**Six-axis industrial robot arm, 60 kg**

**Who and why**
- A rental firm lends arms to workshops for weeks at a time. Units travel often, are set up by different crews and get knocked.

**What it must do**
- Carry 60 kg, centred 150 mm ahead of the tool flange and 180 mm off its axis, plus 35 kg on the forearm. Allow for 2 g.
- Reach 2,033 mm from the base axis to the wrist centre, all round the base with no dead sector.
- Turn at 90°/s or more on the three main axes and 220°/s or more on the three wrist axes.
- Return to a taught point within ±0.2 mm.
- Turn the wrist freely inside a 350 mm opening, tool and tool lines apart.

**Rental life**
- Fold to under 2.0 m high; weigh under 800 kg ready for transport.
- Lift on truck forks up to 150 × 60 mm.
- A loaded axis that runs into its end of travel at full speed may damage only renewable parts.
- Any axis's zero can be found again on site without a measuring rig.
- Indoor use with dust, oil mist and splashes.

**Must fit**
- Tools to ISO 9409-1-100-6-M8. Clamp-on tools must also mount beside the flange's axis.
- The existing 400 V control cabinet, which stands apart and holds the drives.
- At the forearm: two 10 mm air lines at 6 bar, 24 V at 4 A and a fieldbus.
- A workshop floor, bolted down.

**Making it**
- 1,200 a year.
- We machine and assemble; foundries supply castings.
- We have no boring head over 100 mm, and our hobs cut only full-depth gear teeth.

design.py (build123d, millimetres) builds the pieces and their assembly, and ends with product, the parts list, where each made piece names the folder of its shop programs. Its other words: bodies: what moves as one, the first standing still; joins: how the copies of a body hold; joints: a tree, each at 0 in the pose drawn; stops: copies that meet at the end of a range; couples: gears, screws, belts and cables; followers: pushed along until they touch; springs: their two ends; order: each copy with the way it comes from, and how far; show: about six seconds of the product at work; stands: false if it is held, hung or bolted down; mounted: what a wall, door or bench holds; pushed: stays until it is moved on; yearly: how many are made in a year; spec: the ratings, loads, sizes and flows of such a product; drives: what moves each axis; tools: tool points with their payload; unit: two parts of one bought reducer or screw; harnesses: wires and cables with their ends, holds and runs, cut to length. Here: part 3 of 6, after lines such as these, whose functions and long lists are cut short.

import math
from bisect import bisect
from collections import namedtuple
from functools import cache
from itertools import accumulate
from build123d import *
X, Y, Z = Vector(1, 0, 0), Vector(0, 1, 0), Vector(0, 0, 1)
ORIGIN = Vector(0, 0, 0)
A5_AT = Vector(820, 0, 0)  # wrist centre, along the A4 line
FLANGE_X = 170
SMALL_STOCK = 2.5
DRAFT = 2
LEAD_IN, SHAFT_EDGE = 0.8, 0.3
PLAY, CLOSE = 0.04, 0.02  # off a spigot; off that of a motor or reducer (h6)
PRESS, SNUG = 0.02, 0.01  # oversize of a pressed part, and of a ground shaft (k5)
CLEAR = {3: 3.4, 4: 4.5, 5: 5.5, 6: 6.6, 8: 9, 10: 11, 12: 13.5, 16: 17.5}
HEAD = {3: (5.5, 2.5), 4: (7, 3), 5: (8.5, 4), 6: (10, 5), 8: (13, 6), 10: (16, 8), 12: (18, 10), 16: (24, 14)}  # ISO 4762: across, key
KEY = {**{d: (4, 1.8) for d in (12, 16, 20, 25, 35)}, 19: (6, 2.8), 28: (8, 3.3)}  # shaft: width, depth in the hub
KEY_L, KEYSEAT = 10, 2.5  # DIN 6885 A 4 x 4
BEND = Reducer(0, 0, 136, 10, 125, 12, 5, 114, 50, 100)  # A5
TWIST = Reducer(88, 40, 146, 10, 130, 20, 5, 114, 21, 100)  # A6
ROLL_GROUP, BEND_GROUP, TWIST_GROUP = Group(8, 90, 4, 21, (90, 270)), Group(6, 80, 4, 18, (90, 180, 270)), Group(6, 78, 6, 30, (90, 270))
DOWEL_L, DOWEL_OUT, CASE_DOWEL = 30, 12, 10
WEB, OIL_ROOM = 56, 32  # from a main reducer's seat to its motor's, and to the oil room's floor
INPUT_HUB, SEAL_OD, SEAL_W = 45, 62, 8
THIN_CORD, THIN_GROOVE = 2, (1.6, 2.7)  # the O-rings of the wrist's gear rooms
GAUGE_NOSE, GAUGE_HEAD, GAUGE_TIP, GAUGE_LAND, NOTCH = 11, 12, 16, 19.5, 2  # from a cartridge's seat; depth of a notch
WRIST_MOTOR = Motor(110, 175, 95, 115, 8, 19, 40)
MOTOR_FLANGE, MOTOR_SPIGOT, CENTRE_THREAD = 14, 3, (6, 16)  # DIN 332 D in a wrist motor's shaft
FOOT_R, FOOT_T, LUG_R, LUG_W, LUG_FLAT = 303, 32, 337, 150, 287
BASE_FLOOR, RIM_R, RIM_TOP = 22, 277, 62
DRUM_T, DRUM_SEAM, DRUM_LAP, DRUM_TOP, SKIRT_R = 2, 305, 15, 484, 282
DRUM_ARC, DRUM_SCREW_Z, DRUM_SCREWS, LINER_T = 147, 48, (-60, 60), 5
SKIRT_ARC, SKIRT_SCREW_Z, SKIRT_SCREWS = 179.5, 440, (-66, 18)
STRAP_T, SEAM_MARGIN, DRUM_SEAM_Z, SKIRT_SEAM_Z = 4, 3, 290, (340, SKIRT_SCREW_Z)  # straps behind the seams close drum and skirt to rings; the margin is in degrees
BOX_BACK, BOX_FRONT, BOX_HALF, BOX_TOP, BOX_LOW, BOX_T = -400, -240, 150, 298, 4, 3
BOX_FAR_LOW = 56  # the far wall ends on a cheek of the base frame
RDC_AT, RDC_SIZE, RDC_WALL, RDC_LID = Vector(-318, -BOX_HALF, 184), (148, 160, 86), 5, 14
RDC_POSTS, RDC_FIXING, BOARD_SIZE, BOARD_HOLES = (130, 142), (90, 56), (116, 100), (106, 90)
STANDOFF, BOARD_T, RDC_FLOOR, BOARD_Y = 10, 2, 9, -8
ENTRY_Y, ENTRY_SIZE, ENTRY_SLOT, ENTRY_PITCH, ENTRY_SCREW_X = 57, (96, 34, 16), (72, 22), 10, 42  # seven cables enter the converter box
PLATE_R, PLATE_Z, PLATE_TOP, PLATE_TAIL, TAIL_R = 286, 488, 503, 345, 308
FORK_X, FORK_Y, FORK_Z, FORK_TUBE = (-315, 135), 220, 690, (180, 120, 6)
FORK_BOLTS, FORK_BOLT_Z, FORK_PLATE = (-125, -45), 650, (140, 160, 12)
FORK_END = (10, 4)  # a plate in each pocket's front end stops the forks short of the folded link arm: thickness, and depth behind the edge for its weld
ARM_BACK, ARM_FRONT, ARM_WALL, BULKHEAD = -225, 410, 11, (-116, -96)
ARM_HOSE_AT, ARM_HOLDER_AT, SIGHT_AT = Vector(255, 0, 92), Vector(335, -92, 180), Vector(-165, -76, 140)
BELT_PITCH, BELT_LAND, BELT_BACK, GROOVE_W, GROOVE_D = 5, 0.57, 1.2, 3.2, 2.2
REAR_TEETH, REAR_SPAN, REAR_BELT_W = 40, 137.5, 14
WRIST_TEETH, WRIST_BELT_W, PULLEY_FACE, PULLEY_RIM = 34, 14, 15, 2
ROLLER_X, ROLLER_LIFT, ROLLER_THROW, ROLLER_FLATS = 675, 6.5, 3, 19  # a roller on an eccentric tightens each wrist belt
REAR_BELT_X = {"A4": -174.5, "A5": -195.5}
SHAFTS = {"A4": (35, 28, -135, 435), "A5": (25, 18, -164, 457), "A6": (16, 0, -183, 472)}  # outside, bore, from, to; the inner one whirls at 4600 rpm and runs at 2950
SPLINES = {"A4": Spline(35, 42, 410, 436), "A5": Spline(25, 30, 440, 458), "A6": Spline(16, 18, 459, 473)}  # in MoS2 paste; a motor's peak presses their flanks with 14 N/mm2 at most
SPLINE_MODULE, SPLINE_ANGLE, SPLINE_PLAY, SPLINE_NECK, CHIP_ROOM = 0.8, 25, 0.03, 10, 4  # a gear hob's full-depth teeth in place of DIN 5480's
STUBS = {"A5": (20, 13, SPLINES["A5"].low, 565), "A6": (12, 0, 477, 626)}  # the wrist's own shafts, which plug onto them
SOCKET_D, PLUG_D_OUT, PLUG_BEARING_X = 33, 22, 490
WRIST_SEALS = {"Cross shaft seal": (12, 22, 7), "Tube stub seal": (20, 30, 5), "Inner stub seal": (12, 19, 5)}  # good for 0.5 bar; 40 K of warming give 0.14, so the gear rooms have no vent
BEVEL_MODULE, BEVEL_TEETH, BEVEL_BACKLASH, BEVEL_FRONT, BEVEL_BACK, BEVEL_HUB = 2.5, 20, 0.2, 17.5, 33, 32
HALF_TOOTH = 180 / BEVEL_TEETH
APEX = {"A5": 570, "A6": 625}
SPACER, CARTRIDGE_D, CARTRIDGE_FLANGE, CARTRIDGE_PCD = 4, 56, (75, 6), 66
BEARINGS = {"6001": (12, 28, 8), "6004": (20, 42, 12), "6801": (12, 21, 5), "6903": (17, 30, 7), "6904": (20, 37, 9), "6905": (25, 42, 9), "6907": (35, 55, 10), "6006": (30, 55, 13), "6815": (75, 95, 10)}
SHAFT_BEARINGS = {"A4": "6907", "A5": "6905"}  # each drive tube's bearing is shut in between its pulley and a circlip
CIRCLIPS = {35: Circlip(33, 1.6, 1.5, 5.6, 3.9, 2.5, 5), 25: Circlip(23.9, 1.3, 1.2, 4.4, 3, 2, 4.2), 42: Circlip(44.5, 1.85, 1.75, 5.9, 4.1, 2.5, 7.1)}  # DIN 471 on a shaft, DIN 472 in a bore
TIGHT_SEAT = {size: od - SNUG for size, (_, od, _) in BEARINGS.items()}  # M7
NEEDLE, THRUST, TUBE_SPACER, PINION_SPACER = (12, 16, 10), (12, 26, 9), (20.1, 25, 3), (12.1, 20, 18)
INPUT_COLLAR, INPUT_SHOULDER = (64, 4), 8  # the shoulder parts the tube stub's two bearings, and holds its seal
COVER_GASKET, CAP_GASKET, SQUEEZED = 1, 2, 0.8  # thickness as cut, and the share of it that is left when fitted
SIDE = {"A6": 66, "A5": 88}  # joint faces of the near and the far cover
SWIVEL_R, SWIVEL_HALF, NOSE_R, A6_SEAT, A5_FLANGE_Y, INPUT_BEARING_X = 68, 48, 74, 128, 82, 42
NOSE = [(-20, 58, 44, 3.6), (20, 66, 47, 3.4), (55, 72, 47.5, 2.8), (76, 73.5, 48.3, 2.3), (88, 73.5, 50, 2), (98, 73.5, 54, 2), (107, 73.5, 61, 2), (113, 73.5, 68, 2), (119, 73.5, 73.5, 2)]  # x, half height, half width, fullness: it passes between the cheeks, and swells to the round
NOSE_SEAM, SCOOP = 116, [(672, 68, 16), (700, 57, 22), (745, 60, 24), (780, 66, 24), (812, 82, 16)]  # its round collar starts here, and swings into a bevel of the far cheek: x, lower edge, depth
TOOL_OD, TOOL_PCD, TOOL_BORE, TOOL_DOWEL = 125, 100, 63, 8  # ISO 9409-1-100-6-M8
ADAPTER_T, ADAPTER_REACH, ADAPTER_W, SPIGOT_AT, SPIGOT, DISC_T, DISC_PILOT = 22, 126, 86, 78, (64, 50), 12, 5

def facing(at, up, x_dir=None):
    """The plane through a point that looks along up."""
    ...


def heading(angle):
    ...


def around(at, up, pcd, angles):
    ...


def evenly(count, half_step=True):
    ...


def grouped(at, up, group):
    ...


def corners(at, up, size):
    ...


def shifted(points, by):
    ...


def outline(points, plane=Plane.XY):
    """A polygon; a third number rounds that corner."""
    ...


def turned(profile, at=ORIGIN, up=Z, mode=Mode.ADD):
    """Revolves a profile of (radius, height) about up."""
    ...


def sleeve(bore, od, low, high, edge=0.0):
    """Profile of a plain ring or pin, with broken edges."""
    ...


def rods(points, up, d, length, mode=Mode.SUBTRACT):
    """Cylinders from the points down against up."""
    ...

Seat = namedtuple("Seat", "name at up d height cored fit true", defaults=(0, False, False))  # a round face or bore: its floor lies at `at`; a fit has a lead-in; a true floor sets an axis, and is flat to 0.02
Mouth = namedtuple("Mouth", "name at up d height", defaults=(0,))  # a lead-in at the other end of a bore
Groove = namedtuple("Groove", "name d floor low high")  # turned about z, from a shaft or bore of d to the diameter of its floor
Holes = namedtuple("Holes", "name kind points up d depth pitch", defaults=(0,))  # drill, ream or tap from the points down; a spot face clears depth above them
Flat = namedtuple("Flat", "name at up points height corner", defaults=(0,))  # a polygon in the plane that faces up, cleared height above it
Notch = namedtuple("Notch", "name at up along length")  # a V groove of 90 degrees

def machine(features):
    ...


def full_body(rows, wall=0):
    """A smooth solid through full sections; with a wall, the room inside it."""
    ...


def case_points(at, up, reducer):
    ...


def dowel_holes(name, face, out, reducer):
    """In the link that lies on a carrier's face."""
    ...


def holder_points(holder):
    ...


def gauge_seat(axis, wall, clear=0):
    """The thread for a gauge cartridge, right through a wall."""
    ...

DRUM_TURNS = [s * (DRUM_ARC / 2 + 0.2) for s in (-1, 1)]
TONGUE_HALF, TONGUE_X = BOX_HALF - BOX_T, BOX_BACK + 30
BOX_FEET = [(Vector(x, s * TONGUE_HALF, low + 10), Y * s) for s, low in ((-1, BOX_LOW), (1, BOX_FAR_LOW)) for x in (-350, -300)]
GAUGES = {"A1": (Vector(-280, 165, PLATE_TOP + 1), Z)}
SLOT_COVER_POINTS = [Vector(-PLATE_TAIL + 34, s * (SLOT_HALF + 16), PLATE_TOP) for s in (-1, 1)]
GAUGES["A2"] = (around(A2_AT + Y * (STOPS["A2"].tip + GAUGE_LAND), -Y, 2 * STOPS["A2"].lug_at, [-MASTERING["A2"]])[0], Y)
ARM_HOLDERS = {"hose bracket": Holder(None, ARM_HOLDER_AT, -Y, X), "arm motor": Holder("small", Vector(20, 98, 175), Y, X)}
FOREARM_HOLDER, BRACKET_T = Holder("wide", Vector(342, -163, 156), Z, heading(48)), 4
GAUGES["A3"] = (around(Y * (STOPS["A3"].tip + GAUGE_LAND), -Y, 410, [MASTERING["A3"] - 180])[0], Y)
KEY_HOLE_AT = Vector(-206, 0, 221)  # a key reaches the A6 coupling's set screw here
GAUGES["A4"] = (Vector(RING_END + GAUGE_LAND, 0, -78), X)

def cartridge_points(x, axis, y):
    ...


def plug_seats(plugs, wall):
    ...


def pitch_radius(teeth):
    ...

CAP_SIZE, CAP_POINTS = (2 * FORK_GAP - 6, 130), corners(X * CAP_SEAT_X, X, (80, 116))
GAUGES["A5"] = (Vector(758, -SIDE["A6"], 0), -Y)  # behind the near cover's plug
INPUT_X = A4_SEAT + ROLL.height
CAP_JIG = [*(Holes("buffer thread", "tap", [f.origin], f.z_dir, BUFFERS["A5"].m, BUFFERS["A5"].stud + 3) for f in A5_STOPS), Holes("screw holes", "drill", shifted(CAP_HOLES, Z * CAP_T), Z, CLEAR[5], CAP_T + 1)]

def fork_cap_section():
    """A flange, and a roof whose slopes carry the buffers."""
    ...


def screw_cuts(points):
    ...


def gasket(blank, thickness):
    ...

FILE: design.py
def make_fork_cap():  # closes the bevel gear room and carries the A5 buffers
    with BuildPart() as part:
        extrude(outline(fork_cap_section(), Plane.YZ), CAP_SIZE[0] / 2, both=True)
        machine(CAP_JIG)
    return part.part


# ======== Swivel housing, flange and adapter: x along A6, from the wrist centre

A5_OUTPUT_Y = A5_FLANGE_Y - BEND.height
INPUT_NECK_X, CARRIER_RING = 62, 60  # the A6 input's room widens only beyond the A5 reducer's; bore of the O-ring under that reducer's carrier
A5_LAND = GAUGES["A5"][0] + Y * GAUGE_LAND - A5_AT
SWIVEL_PLUGS = [(Vector(2 - SWIVEL_R, -10, 0), -X), (Vector(0, -10, SWIVEL_R - 2), Z)]  # the centre bevel gears' grease is filled and drained here
FLANGE_SKIRT, GAUGE_ARM_T = 124, 8
GAUGES["A6"] = (Vector(FLANGE_X - 18, FLANGE_SKIRT / 2 + GAUGE_LAND, 0), Y)
GAUGE_PAD_Y = GAUGES["A6"][0].Y - GAUGE_ARM_T
GAUGE_ARM_POINTS = [Vector(A6_SEAT - 9, GAUGE_PAD_Y, s * 12) for s in (-1, 1)]
SWIVEL_CUTS = [
    Seat("A6 reducer face", X * A6_SEAT, X, 2 * NOSE_R + 10, SMALL_STOCK + 1, TWIST.spigot - 10, true=True),
    Seat("A6 reducer bore", X * (A6_SEAT - TWIST.sunk - 2), X, TWIST.spigot, TWIST.sunk + 2, 76, True),
    Seat("A6 input bearing seat", X * (INPUT_BEARING_X - 3), X, TIGHT_SEAT["6006"], INPUT_NECK_X + 6 - INPUT_BEARING_X, 48, True),
    Holes("A6 case threads", "tap", case_points(X * A6_SEAT, X, TWIST), X, TWIST.m, 12),
    Seat("A5 reducer room", Y * (A5_OUTPUT_Y + 4), Y, BEND.body + 4, SWIVEL_HALF - A5_OUTPUT_Y, 40),
    Seat("A5 pilot", Y * A5_OUTPUT_Y, Y, BEND.out, 4, 40, True, True),
    Holes("A5 carrier threads", "tap", grouped(Y * A5_OUTPUT_Y, Y, BEND_GROUP), Y, BEND_GROUP.m, 17),
    Seat("trunnion face", Y * -(SWIVEL_HALF - 3), -Y, CARTRIDGE_FLANGE[0] + 3, 6, 48),
    Seat("O-ring seat", Y * (A5_OUTPUT_Y - THIN_GROOVE[0]), Y, CARRIER_RING + 2 * THIN_CORD, THIN_GROOVE[0], 48),
    Seat("trunnion bore", Y * (2 - SWIVEL_HALF), Y, CARTRIDGE_D, SWIVEL_HALF - 2 + A5_OUTPUT_Y - THIN_GROOVE[0], 48, True),  # in line with the pilot, in one holding
    Mouth("trunnion bore", Y * -(SWIVEL_HALF - 3), -Y, CARTRIDGE_D),
    dowel_holes("A5", Y * A5_OUTPUT_Y, -Y, BEND),
    Holes("trunnion threads", "tap", cartridge_points(0, "A6", SWIVEL_HALF - 3), -Y, 4, 11),
    Seat("A5 land", A5_LAND, -Y, 16, 3),
    Notch("A5 notch", A5_LAND, -Y, X, 5),
    Seat("gauge arm pad", Vector(A6_SEAT - 9, GAUGE_PAD_Y, 0), Y, 54, SMALL_STOCK + 1),
    Holes("gauge arm threads", "tap", GAUGE_ARM_POINTS, Y, 5, 11),
    *plug_seats(SWIVEL_PLUGS, 22),
]

@cache
def swivel_body():
    with BuildPart() as part:
        turned([(0, -SWIVEL_HALF), (SWIVEL_R - 2.5, -SWIVEL_HALF, 2), (SWIVEL_R, 0), (SWIVEL_R - 2.5, SWIVEL_HALF, 2), (0, SWIVEL_HALF)], ORIGIN, Y)
        add(full_body([(x, -high, high, -wide, wide, full, full) for x, high, wide, full in NOSE]))
        turned([(0, NOSE_SEAM), (NOSE_R, NOSE_SEAM, 2), (NOSE_R, A6_SEAT + SMALL_STOCK), (0, A6_SEAT + SMALL_STOCK)], ORIGIN, X)
        pad = [(A6_SEAT - 17, -19), (A6_SEAT + SMALL_STOCK, -19), (A6_SEAT + SMALL_STOCK, 19), (A6_SEAT - 17, 19)]  # for the gauge arm
        extrude(outline(pad, facing(Y * (NOSE_R - 20), Y)), GAUGE_PAD_Y + SMALL_STOCK - NOSE_R + 20, Y, taper=DRAFT)
    return part.part


@cache
def swivel_room():
    r = TWIST.spigot / 2 - SMALL_STOCK
    with BuildPart() as part:
        turned([(0, -12), (29, -12, 8), (29, INPUT_BEARING_X - 2), (25, INPUT_BEARING_X), (25, INPUT_NECK_X), (39, INPUT_NECK_X + 14, 6), (39, A6_SEAT - TWIST.sunk), (r, A6_SEAT - TWIST.sunk), (r, A6_SEAT + 10), (0, A6_SEAT + 10)], ORIGIN, X)
        rods([Y * (SWIVEL_HALF + 10)], Y, CARTRIDGE_D - 2 * SMALL_STOCK, 2 * SWIVEL_HALF + 20, Mode.ADD)
        extrude(outline([(-49, -47, 44), (30, -47, 20), (30, 47, 20), (-49, 47, 44)], facing(Y * 7, -Y)), 33, -Y)
    return part.part


def make_swivel_housing():
    with BuildPart() as part:
        add(swivel_body())
        add(swivel_room(), mode=Mode.SUBTRACT)
        machine(SWIVEL_CUTS)
    return part.part


GAUGE_ARM_PLANE = facing(Y * GAUGE_PAD_Y, Y)
GAUGE_ARM_JIG = [Holes("screw holes", "drill", shifted(GAUGE_ARM_POINTS, Y * GAUGE_ARM_T), Y, CLEAR[5], GAUGE_ARM_T + 1), *gauge_seat("A6", GAUGE_ARM_T)]


def gauge_arm_blank():
    back, tip = A6_SEAT - 16, GAUGES["A6"][0].X + 9
    return outline([(back, -18, 4), (A6_SEAT, -18, 10), (tip, -9, 6), (tip, 9, 6), (A6_SEAT, 18, 10), (back, 18, 4)])


def make_gauge_arm():  # holds A6's cartridge over the tool flange
    with BuildPart() as part:
        extrude(GAUGE_ARM_PLANE * gauge_arm_blank(), GAUGE_ARM_T, Y)
        machine(GAUGE_ARM_JIG)
    return part.part


TOOL_BACK = A6_SEAT + TWIST.height - FLANGE_X  # z = 0 is the flange's face
TOOL_PROFILE = [
    (16, TOOL_BACK), (TWIST.out / 2, TOOL_BACK), (TWIST.out / 2, TOOL_BACK - 2.5), (TWIST.out / 2 + 0.5, TOOL_BACK - 3), (FLANGE_SKIRT / 2, TOOL_BACK - 3), (FLANGE_SKIRT / 2, -10.5),
    ((TOOL_OD - PLAY) / 2, -10), ((TOOL_OD - PLAY) / 2, -1), (TOOL_OD / 2 - 1, 0), (TOOL_BORE / 2 + 0.5, 0), (TOOL_BORE / 2, -0.5), (TOOL_BORE / 2, -7), (16, -7),
]
TOOL_POINTS, DOWEL_AT = around(ORIGIN, Z, TOOL_PCD, evenly(6, False)), Y * TOOL_PCD / 2
TOOL_CUTS = [
    Holes("counterbores", "spot", grouped(Z * -8, Z, TWIST_GROUP), Z, 11, 8),
    Holes("screw holes", "drill", grouped(Z * -8, Z, TWIST_GROUP), Z, CLEAR[TWIST_GROUP.m], 14),
    Holes("tool threads", "tap", TOOL_POINTS, Z, 8, 14.5),
    Holes("dowel hole", "ream", [DOWEL_AT], Z, TOOL_DOWEL, 8),
    Notch("A6 notch", Vector(FLANGE_SKIRT / 2, 0, GAUGES["A6"][0].X - FLANGE_X), X, Z, 4),
]


def make_tool_flange():
    with BuildPart() as part:
        turned(TOOL_PROFILE)
        machine(TOOL_CUTS)
    return part.part


SPIGOT_POINTS = [Vector(s * 20, -SPIGOT_AT, 0) for s in (-1, 1)]
SPIGOT_DOWELS, SPIGOT_DOWEL_Z = [Vector(0, s * 20 - SPIGOT_AT, 0) for s in (-1, 1)], 4  # they keep a jolt from twisting the spigot; height of their lower ends in the adapter
DISC_R = (TOOL_BORE - 2 * PLAY) / 2
DISC_HALF = [(16.5, -DISC_PILOT), (DISC_R - LEAD_IN, -DISC_PILOT), (DISC_R, LEAD_IN - DISC_PILOT), (DISC_R, 0), (TOOL_OD / 2 - 1, 0), (TOOL_OD / 2, 1)]
DISC_PROFILE = [(16, 0.5 - DISC_PILOT), *DISC_HALF, *((r, DISC_T - z) for r, z in DISC_HALF[::-1]), (16, DISC_T + DISC_PILOT - 0.5)]
DISC_CUTS = [Holes("screw holes", "drill", shifted(TOOL_POINTS, Z * DISC_T), Z, CLEAR[8], DISC_T + 1), Holes("dowel hole", "drill", [DOWEL_AT + Z * DISC_T], Z, TOOL_DOWEL + 0.2, DISC_T + 1)]


def make_centring_disc():  # its pilots enter the flange and the adapter
    with BuildPart() as part:
        turned(DISC_PROFILE)
        machine(DISC_CUTS)
    return part.part


ADAPTER_CUTS = [
    Seat("centring bore", Z * (DISC_PILOT + 1), -Z, TOOL_BORE, DISC_PILOT + 1, 0, True),
    Holes("dowel hole", "ream", [DOWEL_AT], -Z, TOOL_DOWEL, 11),
    Holes("spigot dowel holes", "ream", SPIGOT_DOWELS, -Z, TOOL_DOWEL, ADAPTER_T + 1),
    Holes("spigot counterbores", "spot", shifted(SPIGOT_POINTS, Z * 9), -Z, 15, 9),
    Holes("spigot screw holes", "drill", shifted(SPIGOT_POINTS, Z * 9), -Z, CLEAR[8], ADAPTER_T - 8),
    Holes("counterbores", "spot", shifted(TOOL_POINTS, Z * (ADAPTER_T - 9)), Z, 15, 9),
    Holes("screw holes", "drill", shifted(TOOL_POINTS, Z * (ADAPTER_T - 9)), Z, CLEAR[8], ADAPTER_T - 8),
]


def adapter_outline():
    with BuildSketch() as sketch:
        half = TOOL_OD / 2 + 2
        add(outline([(half, 36, 6), (36, half, 6), (-36, half, 6), (-half, 36, 6), (-half, -30, 60), (-ADAPTER_W / 2, -ADAPTER_REACH, 12), (ADAPTER_W / 2, -ADAPTER_REACH, 12), (half, -30, 60)]))
    return sketch.face()


def make_tool_adapter():
    with BuildPart() as part:
        extrude(adapter_outline(), ADAPTER_T, Z)
        machine(ADAPTER_CUTS)
    return part.part


SPIGOT_PROFILE = sleeve(20, SPIGOT[0], 0, SPIGOT[1], 1.5)
SPIGOT_CUTS = [Holes("dowel holes", "ream", shifted(SPIGOT_DOWELS, Y * SPIGOT_AT), -Z, TOOL_DOWEL, SPIGOT_DOWEL_Z + DOWEL_L - ADAPTER_T + 1), Holes("threads", "tap", shifted(SPIGOT_POINTS, Y * SPIGOT_AT), -Z, 8, 16)]


def make_tool_spigot():
    with BuildPart() as part:
        turned(SPIGOT_PROFILE)
        machine(SPIGOT_CUTS)
    return part.part


# ======== Drum, boxes, fork pockets and small fittings

def seam_holes(half, heights):
    return [(s * half, z) for s in (-1, 1) for z in heights]


Shell = namedtuple("Shell", "radius arc low high holes t notch", defaults=((), DRUM_T, None))  # holes: heading and height; notch: where both top corners are cut away
DRUM_END, SKIRT_END, SHELL_HOLE = DRUM_ARC / 2 - SEAM_MARGIN, SKIRT_ARC / 2 - SEAM_MARGIN, 8
DRUM = Shell(RIM_R, DRUM_ARC, FOOT_T + 2, DRUM_SEAM + DRUM_LAP, [*((a, DRUM_SCREW_Z) for a in DRUM_SCREWS), *seam_holes(DRUM_END, [DRUM_SEAM_Z])])  # stands on the base
SKIRT = Shell(SKIRT_R, SKIRT_ARC, DRUM_SEAM, DRUM_TOP, [*((a, SKIRT_SCREW_Z) for a in SKIRT_SCREWS), *seam_holes(SKIRT_END, SKIRT_SEAM_Z)])  # turns with the column


def strap(shell, half, low, high, heights):
    """It lies inside a shell, and has a thread so many degrees to each side."""
    return Shell(shell.radius - STRAP_T, 2 * (half + SEAM_MARGIN), low, high, seam_holes(half, heights), STRAP_T)


DRUM_STRAP = strap(DRUM, DRUM_TURNS[1] - DRUM_END, DRUM_SEAM_Z - 30, DRUM.high, [DRUM_SEAM_Z])
DRUM_BRIDGE = strap(DRUM, 180 - DRUM_TURNS[1] - DRUM_END, DRUM_SEAM_Z - 14, DRUM.high, [DRUM_SEAM_Z])  # welded to the connection box, it spans the drum's opening and holds both its ends
SKIRT_STRAP = strap(SKIRT, 90 - SKIRT_END, DRUM.high + 6, SKIRT_SCREW_Z + 14, SKIRT_SEAM_Z)
LINER = Shell(RIM_R - LINER_T, DRUM_ARC - 1, RIM_TOP + 2, DRUM.high, t=LINER_T, notch=(DRUM_END - SEAM_MARGIN - 0.5, DRUM_STRAP.low - 2))  # the A1 hose loops slide on it, over the sunk straps; its glue stays elastic


def strap_threads(shell):
    return [Holes("thread", "tap", [heading(a) * (shell.radius + shell.t) + Z * z], heading(a), 6, shell.t + 2) for a, z in shell.holes]


def rolled_shell(shell, tapped=False):
    notch_half, notch_z = shell.notch or (0, shell.high)
    with BuildPart() as part:
        for half, low, high in ((shell.arc / 2, shell.low, notch_z), (notch_half, notch_z, shell.high))[: 1 + bool(shell.notch)]:
            way = heading(-half)
            wall = outline(sleeve(2 * shell.radius, 2 * (shell.radius + shell.t), low, high), Plane(origin=ORIGIN, x_dir=way, z_dir=way.cross(Z)))
            revolve(wall, Axis.Z, 2 * half)
        for a, z in shell.holes:
            rods([heading(a) * (shell.radius + 5) + Z * z], heading(a), 6 if tapped else SHELL_HOLE, 10)
    return part.part


def make_drum_shell():
    return rolled_shell(DRUM)


def make_drum_liner():
    return rolled_shell(LINER)


def make_skirt_shell():
    return rolled_shell(SKIRT)


def make_drum_strap():
    return rolled_shell(DRUM_STRAP, tapped=True)


def make_drum_bridge():
    return rolled_shell(DRUM_BRIDGE, tapped=True)


def make_skirt_strap():
    return rolled_shell(SKIRT_STRAP, tapped=True)


def channel(half, leg, t, plane):
    """Section of a sheet bent to a U, with an inner radius of one thickness; its back lies on v = 0."""
    return outline([(-half, -leg), (-half, 0, 2 * t), (half, 0, 2 * t), (half, -leg), (half - t, -leg), (half - t, -t, t), (t - half, -t, t), (t - half, -leg)], plane)


RDC_PLANE, ENTRY_WINDOW = facing(RDC_AT, -Y), (ENTRY_SIZE[0] + 4, ENTRY_SIZE[1] + 4, 3)
ENTRY_SCREWS = [Vector(s * ENTRY_SCREW_X, ENTRY_Y) for s in (-1, 1)]
ENTRY_HOLES = {name: Vector((k - 3) * ENTRY_PITCH, ENTRY_Y) for k, name in enumerate(("A6", "A3", "A2", "A5", "A1", "A4", "data"))}
RESOLVER_CABLE_D, DATA_CABLE_D = 5.2, 6
PLATE_LEG, PLATE_SPAN, PLATE_LIP = 28, (BOX_LOW, BOX_TOP - 2 * BOX_T), (TONGUE_HALF - 8, BOX_TOP - BOX_T - 0.3)  # the lip reaches up to the hood
PLATE_SCREWS = [(Vector(BOX_BACK + 19, s * BOX_HALF, z), Y * s) for s, z in ((-1, 45), (-1, 279), (1, 112), (1, 255))]
CLINCH_HOLE = 8.7
EARTH_POINTS, EARTH_WASHER = [Vector(x, -BOX_HALF, 279) for x in (-292, -262)], (6.4, 11, 0.7)  # for the robot's earth wire, and for the cell's bonding wire
BOX_JIG = [Holes("converter box holes", "drill", corners(RDC_AT, -Y, RDC_FIXING), -Y, CLEAR[5], BOX_T + 2), Holes("earth holes", "drill", EARTH_POINTS, -Y, CLEAR[6], BOX_T + 2)]
POWER_AT, POWER_CUT, POWER_SCREWS = Vector(BOX_BACK, 55, 120), (112, 35), (130, 32)  # cut-out of a size 24 B bulkhead housing
POWER_BACK, POWER_PITCH, SOCKET_SHELL = 46, 17, 34  # each socket has a sealed back shell, which its cables enter by glands
ROUND_SOCKETS = {"Round socket": (Vector(BOX_BACK, 30, 240), 25), "Supply socket": (Vector(BOX_BACK, -95, 150), 20), "Bus socket": (Vector(BOX_BACK, -45, 150), 16)}  # data, tool supply and tool bus: no plug fits another's
AIR_PORTS, AIR_PORT_D = [Vector(BOX_BACK, -95, 105), Vector(BOX_BACK, -45, 105)], 16
PLATE_EARTH = Vector(BOX_BACK, -95, 215)
PLATE_PORTS = [*ROUND_SOCKETS.values(), *((p, AIR_PORT_D) for p in AIR_PORTS)]
PLATE_JIG = [*(Holes("clinch nut holes", "drill", [p - w * BOX_T], w, CLINCH_HOLE, BOX_T + 2) for p, w in PLATE_SCREWS), Holes("socket holes", "drill", corners(POWER_AT, -X, POWER_SCREWS), -X, CLEAR[4], BOX_T + 2), Holes("earth hole", "drill", [PLATE_EARTH], -X, CLEAR[6], BOX_T + 2)]


def make_connection_box():
    with BuildPart() as part:
        extrude(channel(BOX_HALF, BOX_TOP - BOX_LOW, BOX_T, facing(Vector(BOX_BACK, 0, BOX_TOP), X)), BOX_FRONT - BOX_BACK, X)
        rods([Z * (BOX_TOP + 1)], Z, 2 * RIM_R, BOX_T + 2)
        extrude(outline([(BOX_BACK, 0), (BOX_FRONT, 0), (BOX_FRONT, BOX_HALF), (BOX_BACK, BOX_HALF)]), BOX_FAR_LOW, Z, mode=Mode.SUBTRACT)
        for p, w in BOX_FEET + PLATE_SCREWS:
            rods([p + w * 5], w, SHELL_HOLE, 10)
        with BuildSketch(RDC_PLANE):
            with Locations((0, ENTRY_Y)):
                RectangleRounded(*ENTRY_WINDOW)
        extrude(amount=-BOX_T, mode=Mode.SUBTRACT)
        machine(BOX_JIG)
    return part.part


def plate_lip():
    (half, top), low = PLATE_LIP, PLATE_SPAN[1] - 1
    return outline([(-half, low), (half, low), (half, top), (-half, top)])


def make_socket_plate():  # the connection box's lid
    with BuildPart() as part:
        extrude(channel(TONGUE_HALF, PLATE_LEG, BOX_T, facing(Vector(BOX_BACK, 0, PLATE_SPAN[0]), Z, Y)), PLATE_SPAN[1] - PLATE_SPAN[0], Z)
        extrude(facing(X * BOX_BACK, X) * plate_lip(), BOX_T, X)
        with BuildSketch(facing(POWER_AT, X)):
            RectangleRounded(*POWER_CUT, 2)
        extrude(amount=BOX_T, mode=Mode.SUBTRACT)
        for p, d in PLATE_PORTS:
            rods([p], -X, d + 0.4, BOX_T)
        machine(PLATE_JIG)
    return part.part


BOARD_POINTS = corners(Y * BOARD_Y, Z, BOARD_HOLES)
RDC_CUTS = [
    Flat("back face", ORIGIN, -Z, [(-85, -90), (85, -90), (85, 90), (-85, 90)], SMALL_STOCK + 1),
    Flat("cable slot", Vector(0, ENTRY_Y, RDC_FLOOR + 2), -Z, [(i * ENTRY_SLOT[0] / 2, j * ENTRY_SLOT[1] / 2) for i, j in ((-1, -1), (1, -1), (1, 1), (-1, 1))], RDC_FLOOR + 2, 10.5),
    Holes("fixing threads", "tap", corners(ORIGIN, Z, RDC_FIXING), -Z, 5, RDC_FLOOR + 3),  # the screws in the floor go in with thread sealant
    Holes("cable entry threads", "tap", ENTRY_SCREWS, -Z, 4, RDC_FLOOR + 3),
    Holes("standoff threads", "tap", BOARD_POINTS, -Z, 3, RDC_FLOOR + 2),
    Flat("lid face", Z * RDC_SIZE[2], Z, [(-85, -90), (85, -90), (85, 90), (-85, 90)], SMALL_STOCK + 1),
    Holes("seats", "spot", shifted(BOARD_POINTS, Z * RDC_FLOOR), Z, 10, 2),
    Holes("lid threads", "tap", corners(Z * RDC_SIZE[2], Z, RDC_POSTS), Z, 5, 13),
]
LID_CUTS = [
    Flat("joint face", ORIGIN, -Z, [(-85, -90), (85, -90), (85, 90), (-85, 90)], SMALL_STOCK + 1),
    Holes("counterbores", "spot", corners(Z * (RDC_LID - 4), Z, RDC_POSTS), Z, 10, 4),
    Holes("screw holes", "drill", corners(ORIGIN, Z, RDC_POSTS), -Z, CLEAR[5], RDC_LID - 3),
]


def tray_inside(plane=Plane.XY):
    w, h = RDC_SIZE[0] / 2 - RDC_WALL, RDC_SIZE[1] / 2 - RDC_WALL
    quarter = [(w, h - 14, 4), (w - 14, h - 14, 6), (w - 14, h, 4)]
    return outline([(i * u, j * v, r) for i, j in ((1, 1), (-1, 1), (-1, -1), (1, -1)) for u, v, r in quarter[:: i * j]], plane)


def tray(rim, way, depth, floor):
    """A drafted box that runs from its rim along way, with a post in each corner."""
    start = facing(rim - way * SMALL_STOCK, way)
    with BuildPart() as part:
        with BuildSketch(start):
            RectangleRounded(*RDC_SIZE[:2], 8)
        extrude(amount=depth + SMALL_STOCK, taper=DRAFT)
        extrude(tray_inside(start), depth + SMALL_STOCK - floor, way, taper=DRAFT, mode=Mode.SUBTRACT)
    return part.part


@cache
def converter_box_casting():
    return tray(Z * RDC_SIZE[2], -Z, RDC_SIZE[2] + SMALL_STOCK, RDC_FLOOR + SMALL_STOCK + 1)


def make_converter_box():
    with BuildPart() as part:
        add(converter_box_casting())
        machine(RDC_CUTS)
    return part.part


def converter_lid_casting():
    return tray(ORIGIN, Z, RDC_LID, RDC_WALL)


def make_converter_lid():
    with BuildPart() as part:
        add(converter_lid_casting())
        machine(LID_CUTS)
    return part.part


def lid_gasket_blank():
    with BuildSketch() as sketch:
        RectangleRounded(*RDC_SIZE[:2], 8)
        add([tray_inside(), *screw_cuts(corners(ORIGIN, Z, RDC_POSTS))], mode=Mode.SUBTRACT)
    return sketch.face()


def make_lid_gasket():
    return gasket(lid_gasket_blank(), COVER_GASKET)


def make_converter_board():  # reads the six resolvers and winding temperatures
    with BuildPart() as part:
        with BuildSketch():
            Rectangle(*BOARD_SIZE)
            with GridLocations(*BOARD_HOLES, 2, 2):
                Circle(1.6, mode=Mode.SUBTRACT)
        extrude(amount=BOARD_T)
    return part.part


SLOT_COVER, SLOT_ROOF = (48, 204, 100), (55, 152)  # foot, width and height; depth and width of the roof over the hoses


def make_slot_cover():
    (foot, width, height), (roof, span), t = SLOT_COVER, SLOT_ROOF, BOX_T
    with BuildPart() as part:
        section = [(foot, 0), (0, 0, 2 * t), (0, height, 2 * t), (roof, height), (roof, height - t), (t, height - t, t), (t, t, t), (foot, t)]
        extrude(outline(section, Plane.XZ), width / 2, both=True)
        for s in (-1, 1):  # a key reaches the screws beside the roof
            extrude(outline([(-1, height - 3 * t), (roof, height - 3 * t), (roof, height), (-1, height)], Plane.XZ.offset(s * span / 2)), width, Y * -s, mode=Mode.SUBTRACT)
        rods([Vector(p.X + PLATE_TAIL, p.Y, t) for p in SLOT_COVER_POINTS], Z, 7, t)
    return part.part


BRACKET_POINTS, BRACKET_LEG = holder_points(ARM_HOLDERS["hose bracket"]), 40
BRACKET_X, BRACKET_Y = (ARM_HOLDER_AT.X - 36, ARM_HOLDER_AT.X + 36), ARM_HOLDER_AT.Y
BRACKET_SHELF = [(BRACKET_X[0], -178, 10), (328, -207, 10), (388, -147, 10), (BRACKET_X[1], -130, 20)]
BRACKET_JIG = [Holes("holder holes", "drill", holder_points(FOREARM_HOLDER), Z, CLEAR[6], BRACKET_T + 2)]


def make_hose_bracket():  # holds the supply hose out from the forearm, clear of the link arm
    t, low = BRACKET_T, FOREARM_HOLDER.at.Z - BRACKET_T
    with BuildPart() as part:
        extrude(outline([(BRACKET_X[0], BRACKET_Y), *BRACKET_SHELF, (BRACKET_X[1], BRACKET_Y)], Plane.XY.offset(low)), BRACKET_LEG, Z)
        angle = [(-200, 0), (0, 0, 2 * t), (0, BRACKET_LEG), (-t, BRACKET_LEG), (-t, t, t), (-200, t)]
        extrude(outline(angle, facing(Vector(0, BRACKET_Y, low), X)), 500, X, mode=Mode.INTERSECT)
        rods(BRACKET_POINTS, Y, CLEAR[6], t)
        machine(BRACKET_JIG)
    return part.part


FORK_L, FORK_CORNER = FORK_X[1] - FORK_X[0], 12
FORK_CUTS = [
    *(Flat("sight slot", Z * (FORK_TUBE[1] / 2 - FORK_TUBE[2] - 1), Z, [(-95, y - 16), (95, y - 16), (95, y + 16), (-95, y + 16)], FORK_TUBE[2] + 1, 15.5) for y in (-30, 30)),
    *(Seat("lashing hole", Vector(s * (FORK_L / 2 - 45), 0, FORK_TUBE[2] + 1 - FORK_TUBE[1] / 2), -Z, 50, FORK_TUBE[2] + 1) for s in (-1, 1)),
]
FORK_VENTS = Holes("drain holes for the zinc bath", "drill", [Vector(s * 125, 0, FORK_TUBE[1] / 2) for s in (-1, 1)], Z, 11, FORK_TUBE[1] + 1)


def make_fork_pocket():
    width, height, wall = FORK_TUBE
    with BuildPart() as part:
        with BuildSketch(Plane.YZ):
            RectangleRounded(width, height, FORK_CORNER)
            RectangleRounded(width - 2 * wall, height - 2 * wall, FORK_CORNER - wall, mode=Mode.SUBTRACT)
        extrude(amount=FORK_L / 2, both=True)
        machine([*FORK_CUTS, FORK_VENTS])
    return part.part


def fork_end_blank():
    width, height, wall = FORK_TUBE
    with BuildSketch() as sketch:
        RectangleRounded(width - 2 * wall - 1, height - 2 * wall - 1, FORK_CORNER - wall)
    return sketch.face()


def make_fork_end_plate():
    with BuildPart() as part:
        extrude(fork_end_blank(), FORK_END[0], Z)
    return part.part


def fork_plate_blank():
    with BuildSketch() as sketch:
        with Locations((0, FORK_PLATE[1] / 2 - 30)):
            RectangleRounded(*FORK_PLATE[:2], 12)
        with GridLocations(FORK_BOLTS[1] - FORK_BOLTS[0], 0, 2, 1):
            Circle(CLEAR[16] / 2, mode=Mode.SUBTRACT)
    return sketch.face()


def make_fork_plate():
    with BuildPart() as part:
        extrude(fork_plate_blank(), FORK_PLATE[2], Z)
    return part.part


# ======== Wrist drive train

Keyway = namedtuple("Keyway", "bore low high")


def key_block(keyway, mode=Mode.SUBTRACT, less=0.0):
    """A hub's keyway along +x, or the key that fills it."""
    width, depth = KEY[keyway.bore]
    side, top = (width - less / 5) / 2, keyway.bore / 2 + depth - less
    extrude(outline([(0, -side), (top, -side), (top, side), (0, side)], Plane.XY.offset(keyway.low)), keyway.high - keyway.low, Z, mode=mode)


Shaft = namedtuple("Shaft", "d bore low high keys")
GEAR_KEY = (BEVEL_FRONT + BEVEL_BACK) / 2
PULLEY_L = PULLEY_FACE + PULLEY_RIM
DRIVE_SHAFTS = {a: Shaft(*SHAFTS[a], (SHAFTS[a][2] + 8,)) for a in SHAFTS}  # keyed in a shrunk hub behind, splined in front
STUB_SHAFTS = {"A5": Shaft(*STUBS["A5"], (APEX["A5"] - GEAR_KEY,)), "A6": Shaft(*STUBS["A6"], (STUBS["A6"][2] + 7, APEX["A6"] - GEAR_KEY))}
CROSS_SHAFTS = {a: Shaft(12, 0, BEVEL_FRONT, y + SPACER + PULLEY_L, (GEAR_KEY, y + SPACER + PULLEY_L / 2)) for a, y in SIDE.items()}


def keyed_shaft(shaft, profile=None):
    with BuildPart() as part:
        turned(profile or sleeve(shaft.bore, shaft.d + SNUG, shaft.low, shaft.high, SHAFT_EDGE))
        for z in shaft.keys:
            with BuildSketch(facing(Vector(shaft.d / 2 - KEYSEAT, 0, z), X, Z)):
                SlotOverall(KEY_L, KEY[shaft.d][0] - PRESS)  # P9
            extrude(amount=5, mode=Mode.SUBTRACT)
    return part.part


def spline_shift(spline):
    return (spline.d / SPLINE_MODULE - spline.teeth - 2.2) / 2


def spline_flanks(spline, depths, play=0):
    """Three points on each involute flank, in order round the shaft, between two depths in modules under the reference circle."""
    angle, pitch = math.radians(SPLINE_ANGLE), SPLINE_MODULE * spline.teeth / 2
    involute = lambda r: math.tan(a := math.acos(min(pitch * math.cos(angle) / r, 1))) - a
    thick = SPLINE_MODULE * (math.pi / 2 + 2 * spline_shift(spline) * math.tan(angle)) - play
    half = lambda r: math.degrees(thick / 2 / pitch + involute(pitch) - involute(r))
    radii = [spline.d / 2 - SPLINE_MODULE * depth for depth in (depths[0], sum(depths) / 2, depths[1])]
    return [[heading(a + s * half(r)) * r for r in radii[::-s]] for a in evenly(spline.teeth, False) for s in (-1, 1)]


def spline_face(flanks, z):
    with BuildSketch() as sketch:
        with BuildLine():
            for before, flank in zip(flanks[-1:] + flanks, flanks):
                Line(before[-1], flank[0])
                ThreePointArc(*flank)
        make_face()
    return Pos(Z * z) * sketch.face()


SHAFT_TEETH, SOCKET_TEETH = (2.35, 0.08), (1.05, 0)  # inner and outer ends of the flanks, in modules under the reference circle


def spline_neck(spline):
    """The hob runs out here."""
    return Groove("neck", spline.d, spline.d - 2 * SHAFT_TEETH[0] * SPLINE_MODULE, spline.low - 1 - SPLINE_NECK, spline.low - 1)


def spline_blank(spline, end):
    """The outside that a shaft's teeth are hobbed in, from the neck to the shaft's end."""
    tip = spline.d / 2 - 0.1 * SPLINE_MODULE
    return [(tip, spline_neck(spline).low + 1), (tip, end - 1.2), (tip - 1.2, end)]


def circlip_groove(d, face):
    """Beside a bearing's face, on a shaft or in a bore of d."""
    return Groove("circlip groove", d, CIRCLIPS[d].groove, face, face + CIRCLIPS[d].width)


def splined_shaft(axis, *grooves):
    shaft, spline, neck = DRIVE_SHAFTS[axis], SPLINES[axis], spline_neck(SPLINES[axis])
    plain = sleeve(shaft.bore, shaft.d + SNUG, shaft.low, shaft.high, SHAFT_EDGE)
    with BuildPart() as part:
        add(keyed_shaft(shaft, [*plain[:2], (plain[1][0], neck.low + 1), *spline_blank(spline, shaft.high), *plain[4:]]))
        machine([neck, *grooves])
        with BuildSketch(Plane.XY.offset(neck.high)):
            Circle(spline.d / 2 + 1)
            add(spline_face(spline_flanks(spline, SHAFT_TEETH, SPLINE_PLAY), 0), mode=Mode.SUBTRACT)
        extrude(amount=shaft.high - neck.high, mode=Mode.SUBTRACT)
    return part.part


def socket_profile(spline, end):
    """The bore that a socket's teeth are broached in, from its end to its mouth."""
    r = spline.d / 2 - SPLINE_MODULE
    return [(r, end), (r, spline.low + 1.1), (r + 1.1, spline.low)]


def chip_room(spline):
    return Groove("room for the broach's chips", spline.d - 2 * SPLINE_MODULE, spline.d + 0.6, spline.high, spline.high + CHIP_ROOM)


def broach_socket(spline):
    machine([chip_room(spline)])
    extrude(spline_face(spline_flanks(spline, SOCKET_TEETH), spline.low), spline.high - spline.low, Z, mode=Mode.SUBTRACT)


def make_outer_shaft():
    return splined_shaft("A4", SHAFT_GROOVES["A4"])


def make_middle_shaft():
    return splined_shaft("A5", SHAFT_GROOVES["A5"])


def make_inner_shaft():
    return splined_shaft("A6")


INNER_SEAL_X = PLUG_BEARING_X + BEARINGS["6801"][2] + 1
FRONT_BEARING_X = INPUT_X + BEARINGS["6904"][2] + INPUT_SHOULDER
TUBE_SEAL_X = FRONT_BEARING_X - WRIST_SEALS["Tube stub seal"][2] - 1


def tube_stub_profile():
    """A socket for the middle shaft, a journal for two bearings, a seal and the gear, and inside the inner stub's seal and two bearings."""
    (d, bore, low, high), edge, (_, seal, width) = STUBS["A5"], SHAFT_EDGE, WRIST_SEALS["Inner stub seal"]
    r, seat, cup, floor = (d + SNUG) / 2, TIGHT_SEAT["6801"] / 2, (NEEDLE[1] - PRESS) / 2, PLUG_BEARING_X + BEARINGS["6801"][2]
    outside = [(SOCKET_D / 2 - 1, low), (SOCKET_D / 2, low + 1), (SOCKET_D / 2, INPUT_X - 1), (12.5, INPUT_X - 1), (12.5, INPUT_X), (r, INPUT_X), (r, high - edge), (r - edge, high)]
    front = [(cup + edge, high), (cup, high - edge), (cup, high - NEEDLE[2]), (bore / 2, high - NEEDLE[2])]
    seats = [(bore / 2, INNER_SEAL_X + width), (seal / 2, INNER_SEAL_X + width), (seal / 2, floor + edge), (seal / 2 + edge, floor), (seat, floor), (seat, PLUG_BEARING_X)]
    return outside + front + seats + socket_profile(SPLINES["A5"], PLUG_BEARING_X - 0.7)


def make_tube_stub():
    with BuildPart() as part:
        add(keyed_shaft(STUB_SHAFTS["A5"], tube_stub_profile()))
        broach_socket(SPLINES["A5"])
    return part.part


def make_inner_stub():
    return keyed_shaft(STUB_SHAFTS["A6"])


PLUG_KEYWAY = Keyway(STUBS["A6"][0], chip_room(SPLINES["A6"]).high, PLUG_BEARING_X)


def plug_sleeve_profile():
    r, grip, low, end = PLUG_D_OUT / 2, (STUBS["A6"][0] - PRESS) / 2, SPLINES["A6"].low, PLUG_BEARING_X
    outside = [(r - 0.5, low), (r, low + 0.5), (r, end - 0.5), (7.3, end - 0.5), (7.3, end)]
    return outside + [(grip + 0.5, end), (grip, end - 0.5), (grip, PLUG_KEYWAY.low), *socket_profile(SPLINES["A6"], PLUG_KEYWAY.low)]


def make_plug_sleeve():  # shrunk on the inner stub; the inner shaft slides in it as the arm warms
    with BuildPart() as part:
        turned(plug_sleeve_profile())
        broach_socket(SPLINES["A6"])
        key_block(PLUG_KEYWAY)
    return part.part


def ring_groove(middle):
    """For the O-ring on a cartridge's spigot."""
    return Groove("O-ring groove", CARTRIDGE_D, CARTRIDGE_D - 2 * THIN_GROOVE[0], middle - THIN_GROOVE[1] / 2, middle + THIN_GROOVE[1] / 2)


INPUT_RING_X = INPUT_X + INPUT_COLLAR[1] + 6


def input_cartridge_profile():
    (collar, thick), r, seal = INPUT_COLLAR, (CARTRIDGE_D + PRESS) / 2, WRIST_SEALS["Tube stub seal"][1] / 2
    (rear, front), floor, end = (TIGHT_SEAT[size] / 2 for size in ("6904", "6004")), FRONT_BEARING_X - INPUT_SHOULDER, FRONT_BEARING_X + BEARINGS["6004"][2]
    outside = [(collar / 2 - 0.5, INPUT_X), (collar / 2, INPUT_X + 0.5), (collar / 2, INPUT_X + thick), (r, INPUT_X + thick), (r, end - 1), (r - 1, end)]
    shoulder = [(seal + 0.5, FRONT_BEARING_X), (seal, FRONT_BEARING_X - 0.5), (seal, TUBE_SEAL_X), (seal - 1.5, TUBE_SEAL_X), (seal - 1.5, floor)]
    return outside + [(front + 0.5, end), (front, end - 0.5), (front, FRONT_BEARING_X), *shoulder, (rear, floor), (rear, INPUT_X + 0.5), (rear + 0.5, INPUT_X)]


def make_input_cartridge():  # the A4 carrier shuts its collar in, and so fixes both pinions in the wrist body
    with BuildPart() as part:
        turned(input_cartridge_profile())
        machine([ring_groove(INPUT_RING_X)])
    return part.part


def make_short_cross_shaft():
    return keyed_shaft(CROSS_SHAFTS["A6"])


def make_long_cross_shaft():
    return keyed_shaft(CROSS_SHAFTS["A5"])


COUPLING_X, COUPLING_L = ARM_BACK + 14, 44
COUPLING_R = (SHAFTS["A6"][0] - PRESS) / 2

COUPLING_PROFILE = [(10, 0), (15.5, 0), (16, 0.5), (16, COUPLING_L - 0.5), (15.5, COUPLING_L), (COUPLING_R + 0.5, COUPLING_L), (COUPLING_R, COUPLING_L - 0.5), (COUPLING_R, 27), (9.5 + PLAY / 2, 27), (9.5 + PLAY / 2, 0.5)]
COUPLING_KEYWAYS = [Keyway(WRIST_MOTOR.shaft, 0, 23), Keyway(SHAFTS["A6"][0], 27, COUPLING_L)]
SET_SCREW_L = 6


def set_screw_hole(hub, bore, z, way=Y):
    return Holes("set screw thread", "tap", [way * hub + Z * z], way, 4, hub - bore / 2 + 2)


COUPLING_JIG = [set_screw_hole(16, WRIST_MOTOR.shaft, KEY_HOLE_AT.X - COUPLING_X, heading(90 - HALF_TOOTH))]


def make_coupling_sleeve():
    with BuildPart() as part:
        turned(COUPLING_PROFILE)
        for keyway in COUPLING_KEYWAYS:
            key_block(keyway)
        machine(COUPLING_JIG)
    return part.part


Pulley = namedtuple("Pulley", "teeth profile keyway jig grooves", defaults=((),))


def flanged_pulley(teeth, bore, length, hub=(), recess=(), screw_z=-PULLEY_L / 2):
    """The teeth's open end lies on z = 0; flange and hub are below. The two pulleys of a belt have their flanges on opposite sides."""
    tip = round(pitch_radius(teeth) - BELT_LAND, 2)
    top = recess[0][1] if recess else 0
    outside = [(tip, 0), (tip, -PULLEY_FACE), (tip + 2.5, -PULLEY_FACE), (tip + 2.5, -PULLEY_L), *hub]
    r = (bore - PRESS) / 2  # shrunk on
    inside = [(r + 0.5, -length), (r, 0.5 - length), (r, top - 0.5), (r + 0.5, top), *recess]
    through_teeth = [Holes("way for the set screw", "drill", [Vector(0, tip, screw_z)], Y, 4.2, tip - 13), set_screw_hole(13, bore, screw_z)]
    return Pulley(teeth, outside + inside, Keyway(bore, -length, top), [set_screw_hole(hub[0][0], bore, screw_z)] if hub else through_teeth)


PULLEY_WEB, A4_OVERHANG = 8, REAR_BELT_X["A4"] + PULLEY_FACE / 2 - ARM_BACK - WRIST_MOTOR.reach


def cupped_pulley(teeth, bore, seat):
    """Its belt runs beyond the shaft's end: it is shrunk on the whole shaft, and a screw draws its web against that end."""
    length, head = A4_OVERHANG + seat, (HEAD[CENTRE_THREAD[0]][0] + 1) / 2
    plain, r, hole = flanged_pulley(teeth, bore, length, [(18, -PULLEY_L), (18, -length)]), (bore - PRESS) / 2, CLEAR[CENTRE_THREAD[0]] / 2
    web = [(r, -A4_OVERHANG), (hole, -A4_OVERHANG), (hole, PULLEY_WEB - A4_OVERHANG), (head, PULLEY_WEB - A4_OVERHANG), (head, 0)]
    room = Groove("room for the broach's chips", bore, bore + 2 * KEY[bore][1] + 0.6, -A4_OVERHANG - CHIP_ROOM, -A4_OVERHANG)
    return Pulley(teeth, plain.profile[:-2] + web, Keyway(bore, -length, room.low), [], [room])


NEST_HUB, NEST_FLOOR, NEST_MOUTH, A5_SET_SCREW_Z = 27, -45, -30, -46  # the middle shaft's bearing sits in the hub of the outer shaft's pulley


def nesting_pulley(teeth, bore, bearing):
    """A circlip shuts the bearing in; the A5 pulley goes on after it, and its set screw is reached through this hub."""
    (_, od, width), way, z = BEARINGS[bearing], heading(90 - HALF_TOOTH), A5_SET_SCREW_Z + REAR_BELT_X["A4"] - REAR_BELT_X["A5"]
    hub, seat = [(NEST_HUB, -PULLEY_L), (NEST_HUB, -63), (20.5, -63), (20.5, -68)], (od - PRESS) / 2
    plain = flanged_pulley(teeth, bore, 68, hub, [(seat, NEST_FLOOR), (seat, NEST_MOUTH), (22.5, NEST_MOUTH + 1), (22.5, 0)], -56)
    access = Holes("way for the A5 pulley's set screw", "drill", [way * NEST_HUB + Z * z], way, 4.2, NEST_HUB - od / 2)
    return plain._replace(jig=[*plain.jig, access], grooves=[circlip_groove(od, NEST_FLOOR + width)])


PULLEYS = {
    "wrist": flanged_pulley(WRIST_TEETH, 12, PULLEY_L),
    "A4 motor": cupped_pulley(REAR_TEETH, WRIST_MOTOR.shaft, WRIST_MOTOR.reach - 4),
    "A5 motor": flanged_pulley(REAR_TEETH, WRIST_MOTOR.shaft, 23, [(18, -PULLEY_L), (18, -23)], screw_z=-20),
    "A4 shaft": nesting_pulley(REAR_TEETH, SHAFTS["A4"][0], SHAFT_BEARINGS["A5"]),
    "A5 shaft": flanged_pulley(REAR_TEETH, SHAFTS["A5"][0], 57, [(20, -PULLEY_L), (20, -54), (15.2, -54), (15.2, -57)], [(18, -38), (18, 0)], A5_SET_SCREW_Z),
}
PULLEY_NOSE_X = {axis: x - PULLEY_FACE / 2 - PULLEYS[f"{axis} shaft"].keyway.low for axis, x in REAR_BELT_X.items()}
SHAFT_GROOVES = {axis: circlip_groove(SHAFTS[axis][0], PULLEY_NOSE_X[axis] + BEARINGS[size][2]) for axis, size in SHAFT_BEARINGS.items()}


def toothed_pulley(pulley):
    tip = pulley.profile[0][0]
    with BuildPart() as part:
        turned(pulley.profile)
        with BuildSketch():
            with PolarLocations(tip - GROOVE_D + 4, pulley.teeth):
                SlotOverall(8, GROOVE_W)
        extrude(amount=-PULLEY_FACE, mode=Mode.SUBTRACT)
        key_block(pulley.keyway)
        machine([*pulley.grooves, *pulley.jig])
    return part.part


def make_wrist_pulley():
    return toothed_pulley(PULLEYS["wrist"])


def make_a4_motor_pulley():
    return toothed_pulley(PULLEYS["A4 motor"])


def make_a5_motor_pulley():
    return toothed_pulley(PULLEYS["A5 motor"])


def make_a4_shaft_pulley():
    return toothed_pulley(PULLEYS["A4 shaft"])


def make_a5_shaft_pulley():
    return toothed_pulley(PULLEYS["A5 shaft"])


CONE = BEVEL_MODULE * BEVEL_TEETH / math.sqrt(2)  # from the apex, the gear's origin, to the heel
CONE_WAY, CONE_OUT = (X + Z).normalized(), (X - Z).normalized()


def bevel_profile(bore):
    tip, root = CONE_WAY * CONE + CONE_OUT * BEVEL_MODULE, CONE_WAY * CONE - CONE_OUT * 2 * BEVEL_MODULE
    return [(tip.X * BEVEL_FRONT / tip.Z, BEVEL_FRONT), (tip.X, tip.Z), (root.X, root.Z), (BEVEL_HUB / 2, root.Z), (BEVEL_HUB / 2, BEVEL_BACK), *sleeve(bore - SNUG, BEVEL_HUB, BEVEL_FRONT, BEVEL_BACK, 0.5)[4:]]


@cache
def tooth_gap():
    """One gap on the back cone, about the pitch point: x across, y outward. Its flanks are arcs through the involute."""
    pressure = math.radians(20)
    involute = lambda r: math.tan(a := math.acos(CONE * math.cos(pressure) / r)) - a
    half = lambda r: (math.pi * BEVEL_MODULE / 4 + BEVEL_BACKLASH / 4) / CONE + involute(r) - involute(CONE)
    low, mid, high = [(r * math.sin(half(r)), r * math.cos(half(r)) - CONE) for r in (CONE - 0.8 * BEVEL_MODULE, CONE, CONE + 1.2 * BEVEL_MODULE)]
    with BuildSketch() as sketch:
        with BuildLine():
            for s in (-1, 1):
                ThreePointArc(*[(s * x, y) for x, y in (low, mid, high)])
            ThreePointArc(low, (0, low[1] - 0.9 * low[0]), (-low[0], low[1]))
            Line(high, (-high[0], high[1]))
        make_face()
    return sketch.face()


def mitre_gear(bore):
    with BuildPart() as part:
        turned(bevel_profile(bore))
        heel = Plane(origin=CONE_WAY * CONE, x_dir=-Y, z_dir=CONE_WAY) * tooth_gap()
        gap = Solid.make_loft([heel.outer_wire().scale(k, about=(0, 0, 0)) for k in (0.55, 1.05)], ruled=True)
        add([gap.rotate(Axis.Z, a) for a in evenly(BEVEL_TEETH)], mode=Mode.SUBTRACT)
        key_block(Keyway(bore, BEVEL_FRONT, BEVEL_BACK))
    return part.part


def make_bevel_gear():
    return mitre_gear(STUBS["A6"][0])


def make_tube_bevel_gear():
    return mitre_gear(STUBS["A5"][0])


CARTRIDGE_START = BEVEL_BACK + SPACER
CARTRIDGES = {"A6": (SIDE["A6"], CARTRIDGE_FLANGE[1]), "A5": (SIDE["A5"], CARTRIDGE_FLANGE[1]), "trunnion": (SIDE["A6"], SIDE["A6"] - SWIVEL_HALF + 3)}  # outer end, length of the flange


CROSS_SEAL_FLOOR, CARTRIDGE_RING = CARTRIDGE_START + BEARINGS["6001"][2] + 1 + WRIST_SEALS["Cross shaft seal"][2], 4  # the seal sits behind the inner bearing, and the O-ring so far under the flange


def cartridge_profile(end, flange):
    od, width, start, r, rim = TIGHT_SEAT["6001"], BEARINGS["6001"][2], CARTRIDGE_START, (CARTRIDGE_D - PLAY) / 2, (CARTRIDGE_FLANGE[0] + PRESS) / 2
    outside, seal = [(r - LEAD_IN, start), (r, start + LEAD_IN), (r, end - flange), (rim, end - flange), (rim, end - 0.5), (rim - 0.5, end)], WRIST_SEALS["Cross shaft seal"][1] / 2
    outer = [(od / 2 + 0.5, end), (od / 2, end - 0.5), (od / 2, end - width), (od / 2 - 2, end - width), (od / 2 - 2, end - width - 1), (seal - 2, end - width - 1)]
    inner = [(seal - 2, CROSS_SEAL_FLOOR), (seal, CROSS_SEAL_FLOOR), (seal, start + width + LEAD_IN), (seal + LEAD_IN, start + width), (od / 2, start + width), (od / 2, start + 0.5), (od / 2 + 0.5, start)]
    return outside + outer + inner


def cartridge_groove(end, flange):
    return ring_groove(end - flange - CARTRIDGE_RING)


def cartridge_cuts(end, flange):
    return [Holes("screw holes", "drill", around(Z * end, Z, CARTRIDGE_PCD, evenly(4)), Z, CLEAR[4], flange + 1)]


def bearing_cartridge(name):
    with BuildPart() as part:
        turned(cartridge_profile(*CARTRIDGES[name]))
        machine([cartridge_groove(*CARTRIDGES[name]), *cartridge_cuts(*CARTRIDGES[name])])
    return part.part


def make_short_cartridge():
    return bearing_cartridge("A6")


def make_long_cartridge():
    return bearing_cartridge("A5")


def make_trunnion():
    return bearing_cartridge("trunnion")


ECCENTRIC_R, ECCENTRIC_H = (BEARINGS["6903"][0] + SNUG) / 2, ROLLER_LIFT + 2 * BEARINGS["6903"][2]
ECCENTRIC_PROFILE = [(0, 0), (10.2, 0), (10.5, 0.3), (10.5, ROLLER_LIFT), (ECCENTRIC_R, ROLLER_LIFT), (ECCENTRIC_R, ECCENTRIC_H - 0.3), (ECCENTRIC_R - 0.3, ECCENTRIC_H), (0, ECCENTRIC_H)]
ECCENTRIC_CUTS = [
    *(Flat("spanner flat", Z * ROLLER_LIFT, -Z, [(x, s * (ROLLER_FLATS / 2 + y)) for x, y in ((-25, 0), (25, 0), (25, 22), (-25, 22))], ROLLER_LIFT, 10.5) for s in (-1, 1)),
    Holes("screw hole", "drill", [X * ROLLER_THROW], -Z, CLEAR[6], ECCENTRIC_H + 1),
]


def make_belt_eccentric():  # turned with a spanner, and clamped by its screw
    with BuildPart() as part:
        turned(ECCENTRIC_PROFILE)
        machine(ECCENTRIC_CUTS)
    return part.part


# ======== Bought units and standard parts

GAP = 0.2  # between the fixed and the turning parts of a unit
CARRIER_THREAD = {16: 26, 12: 24, 10: 20, 8: 17, 6: 15}
ANVIL_HOLE = 20  # through the A6 carrier: a press backs the input shaft here, and a cap then closes it
MAIN_BEARING = (11, 22)  # section of a main reducer's angular ball bearings
MAIN_INPUT = [(INPUT_HUB, -WEB + 6, 12), (52, 12, 30), (30, 30, 70)]  # across, from, to
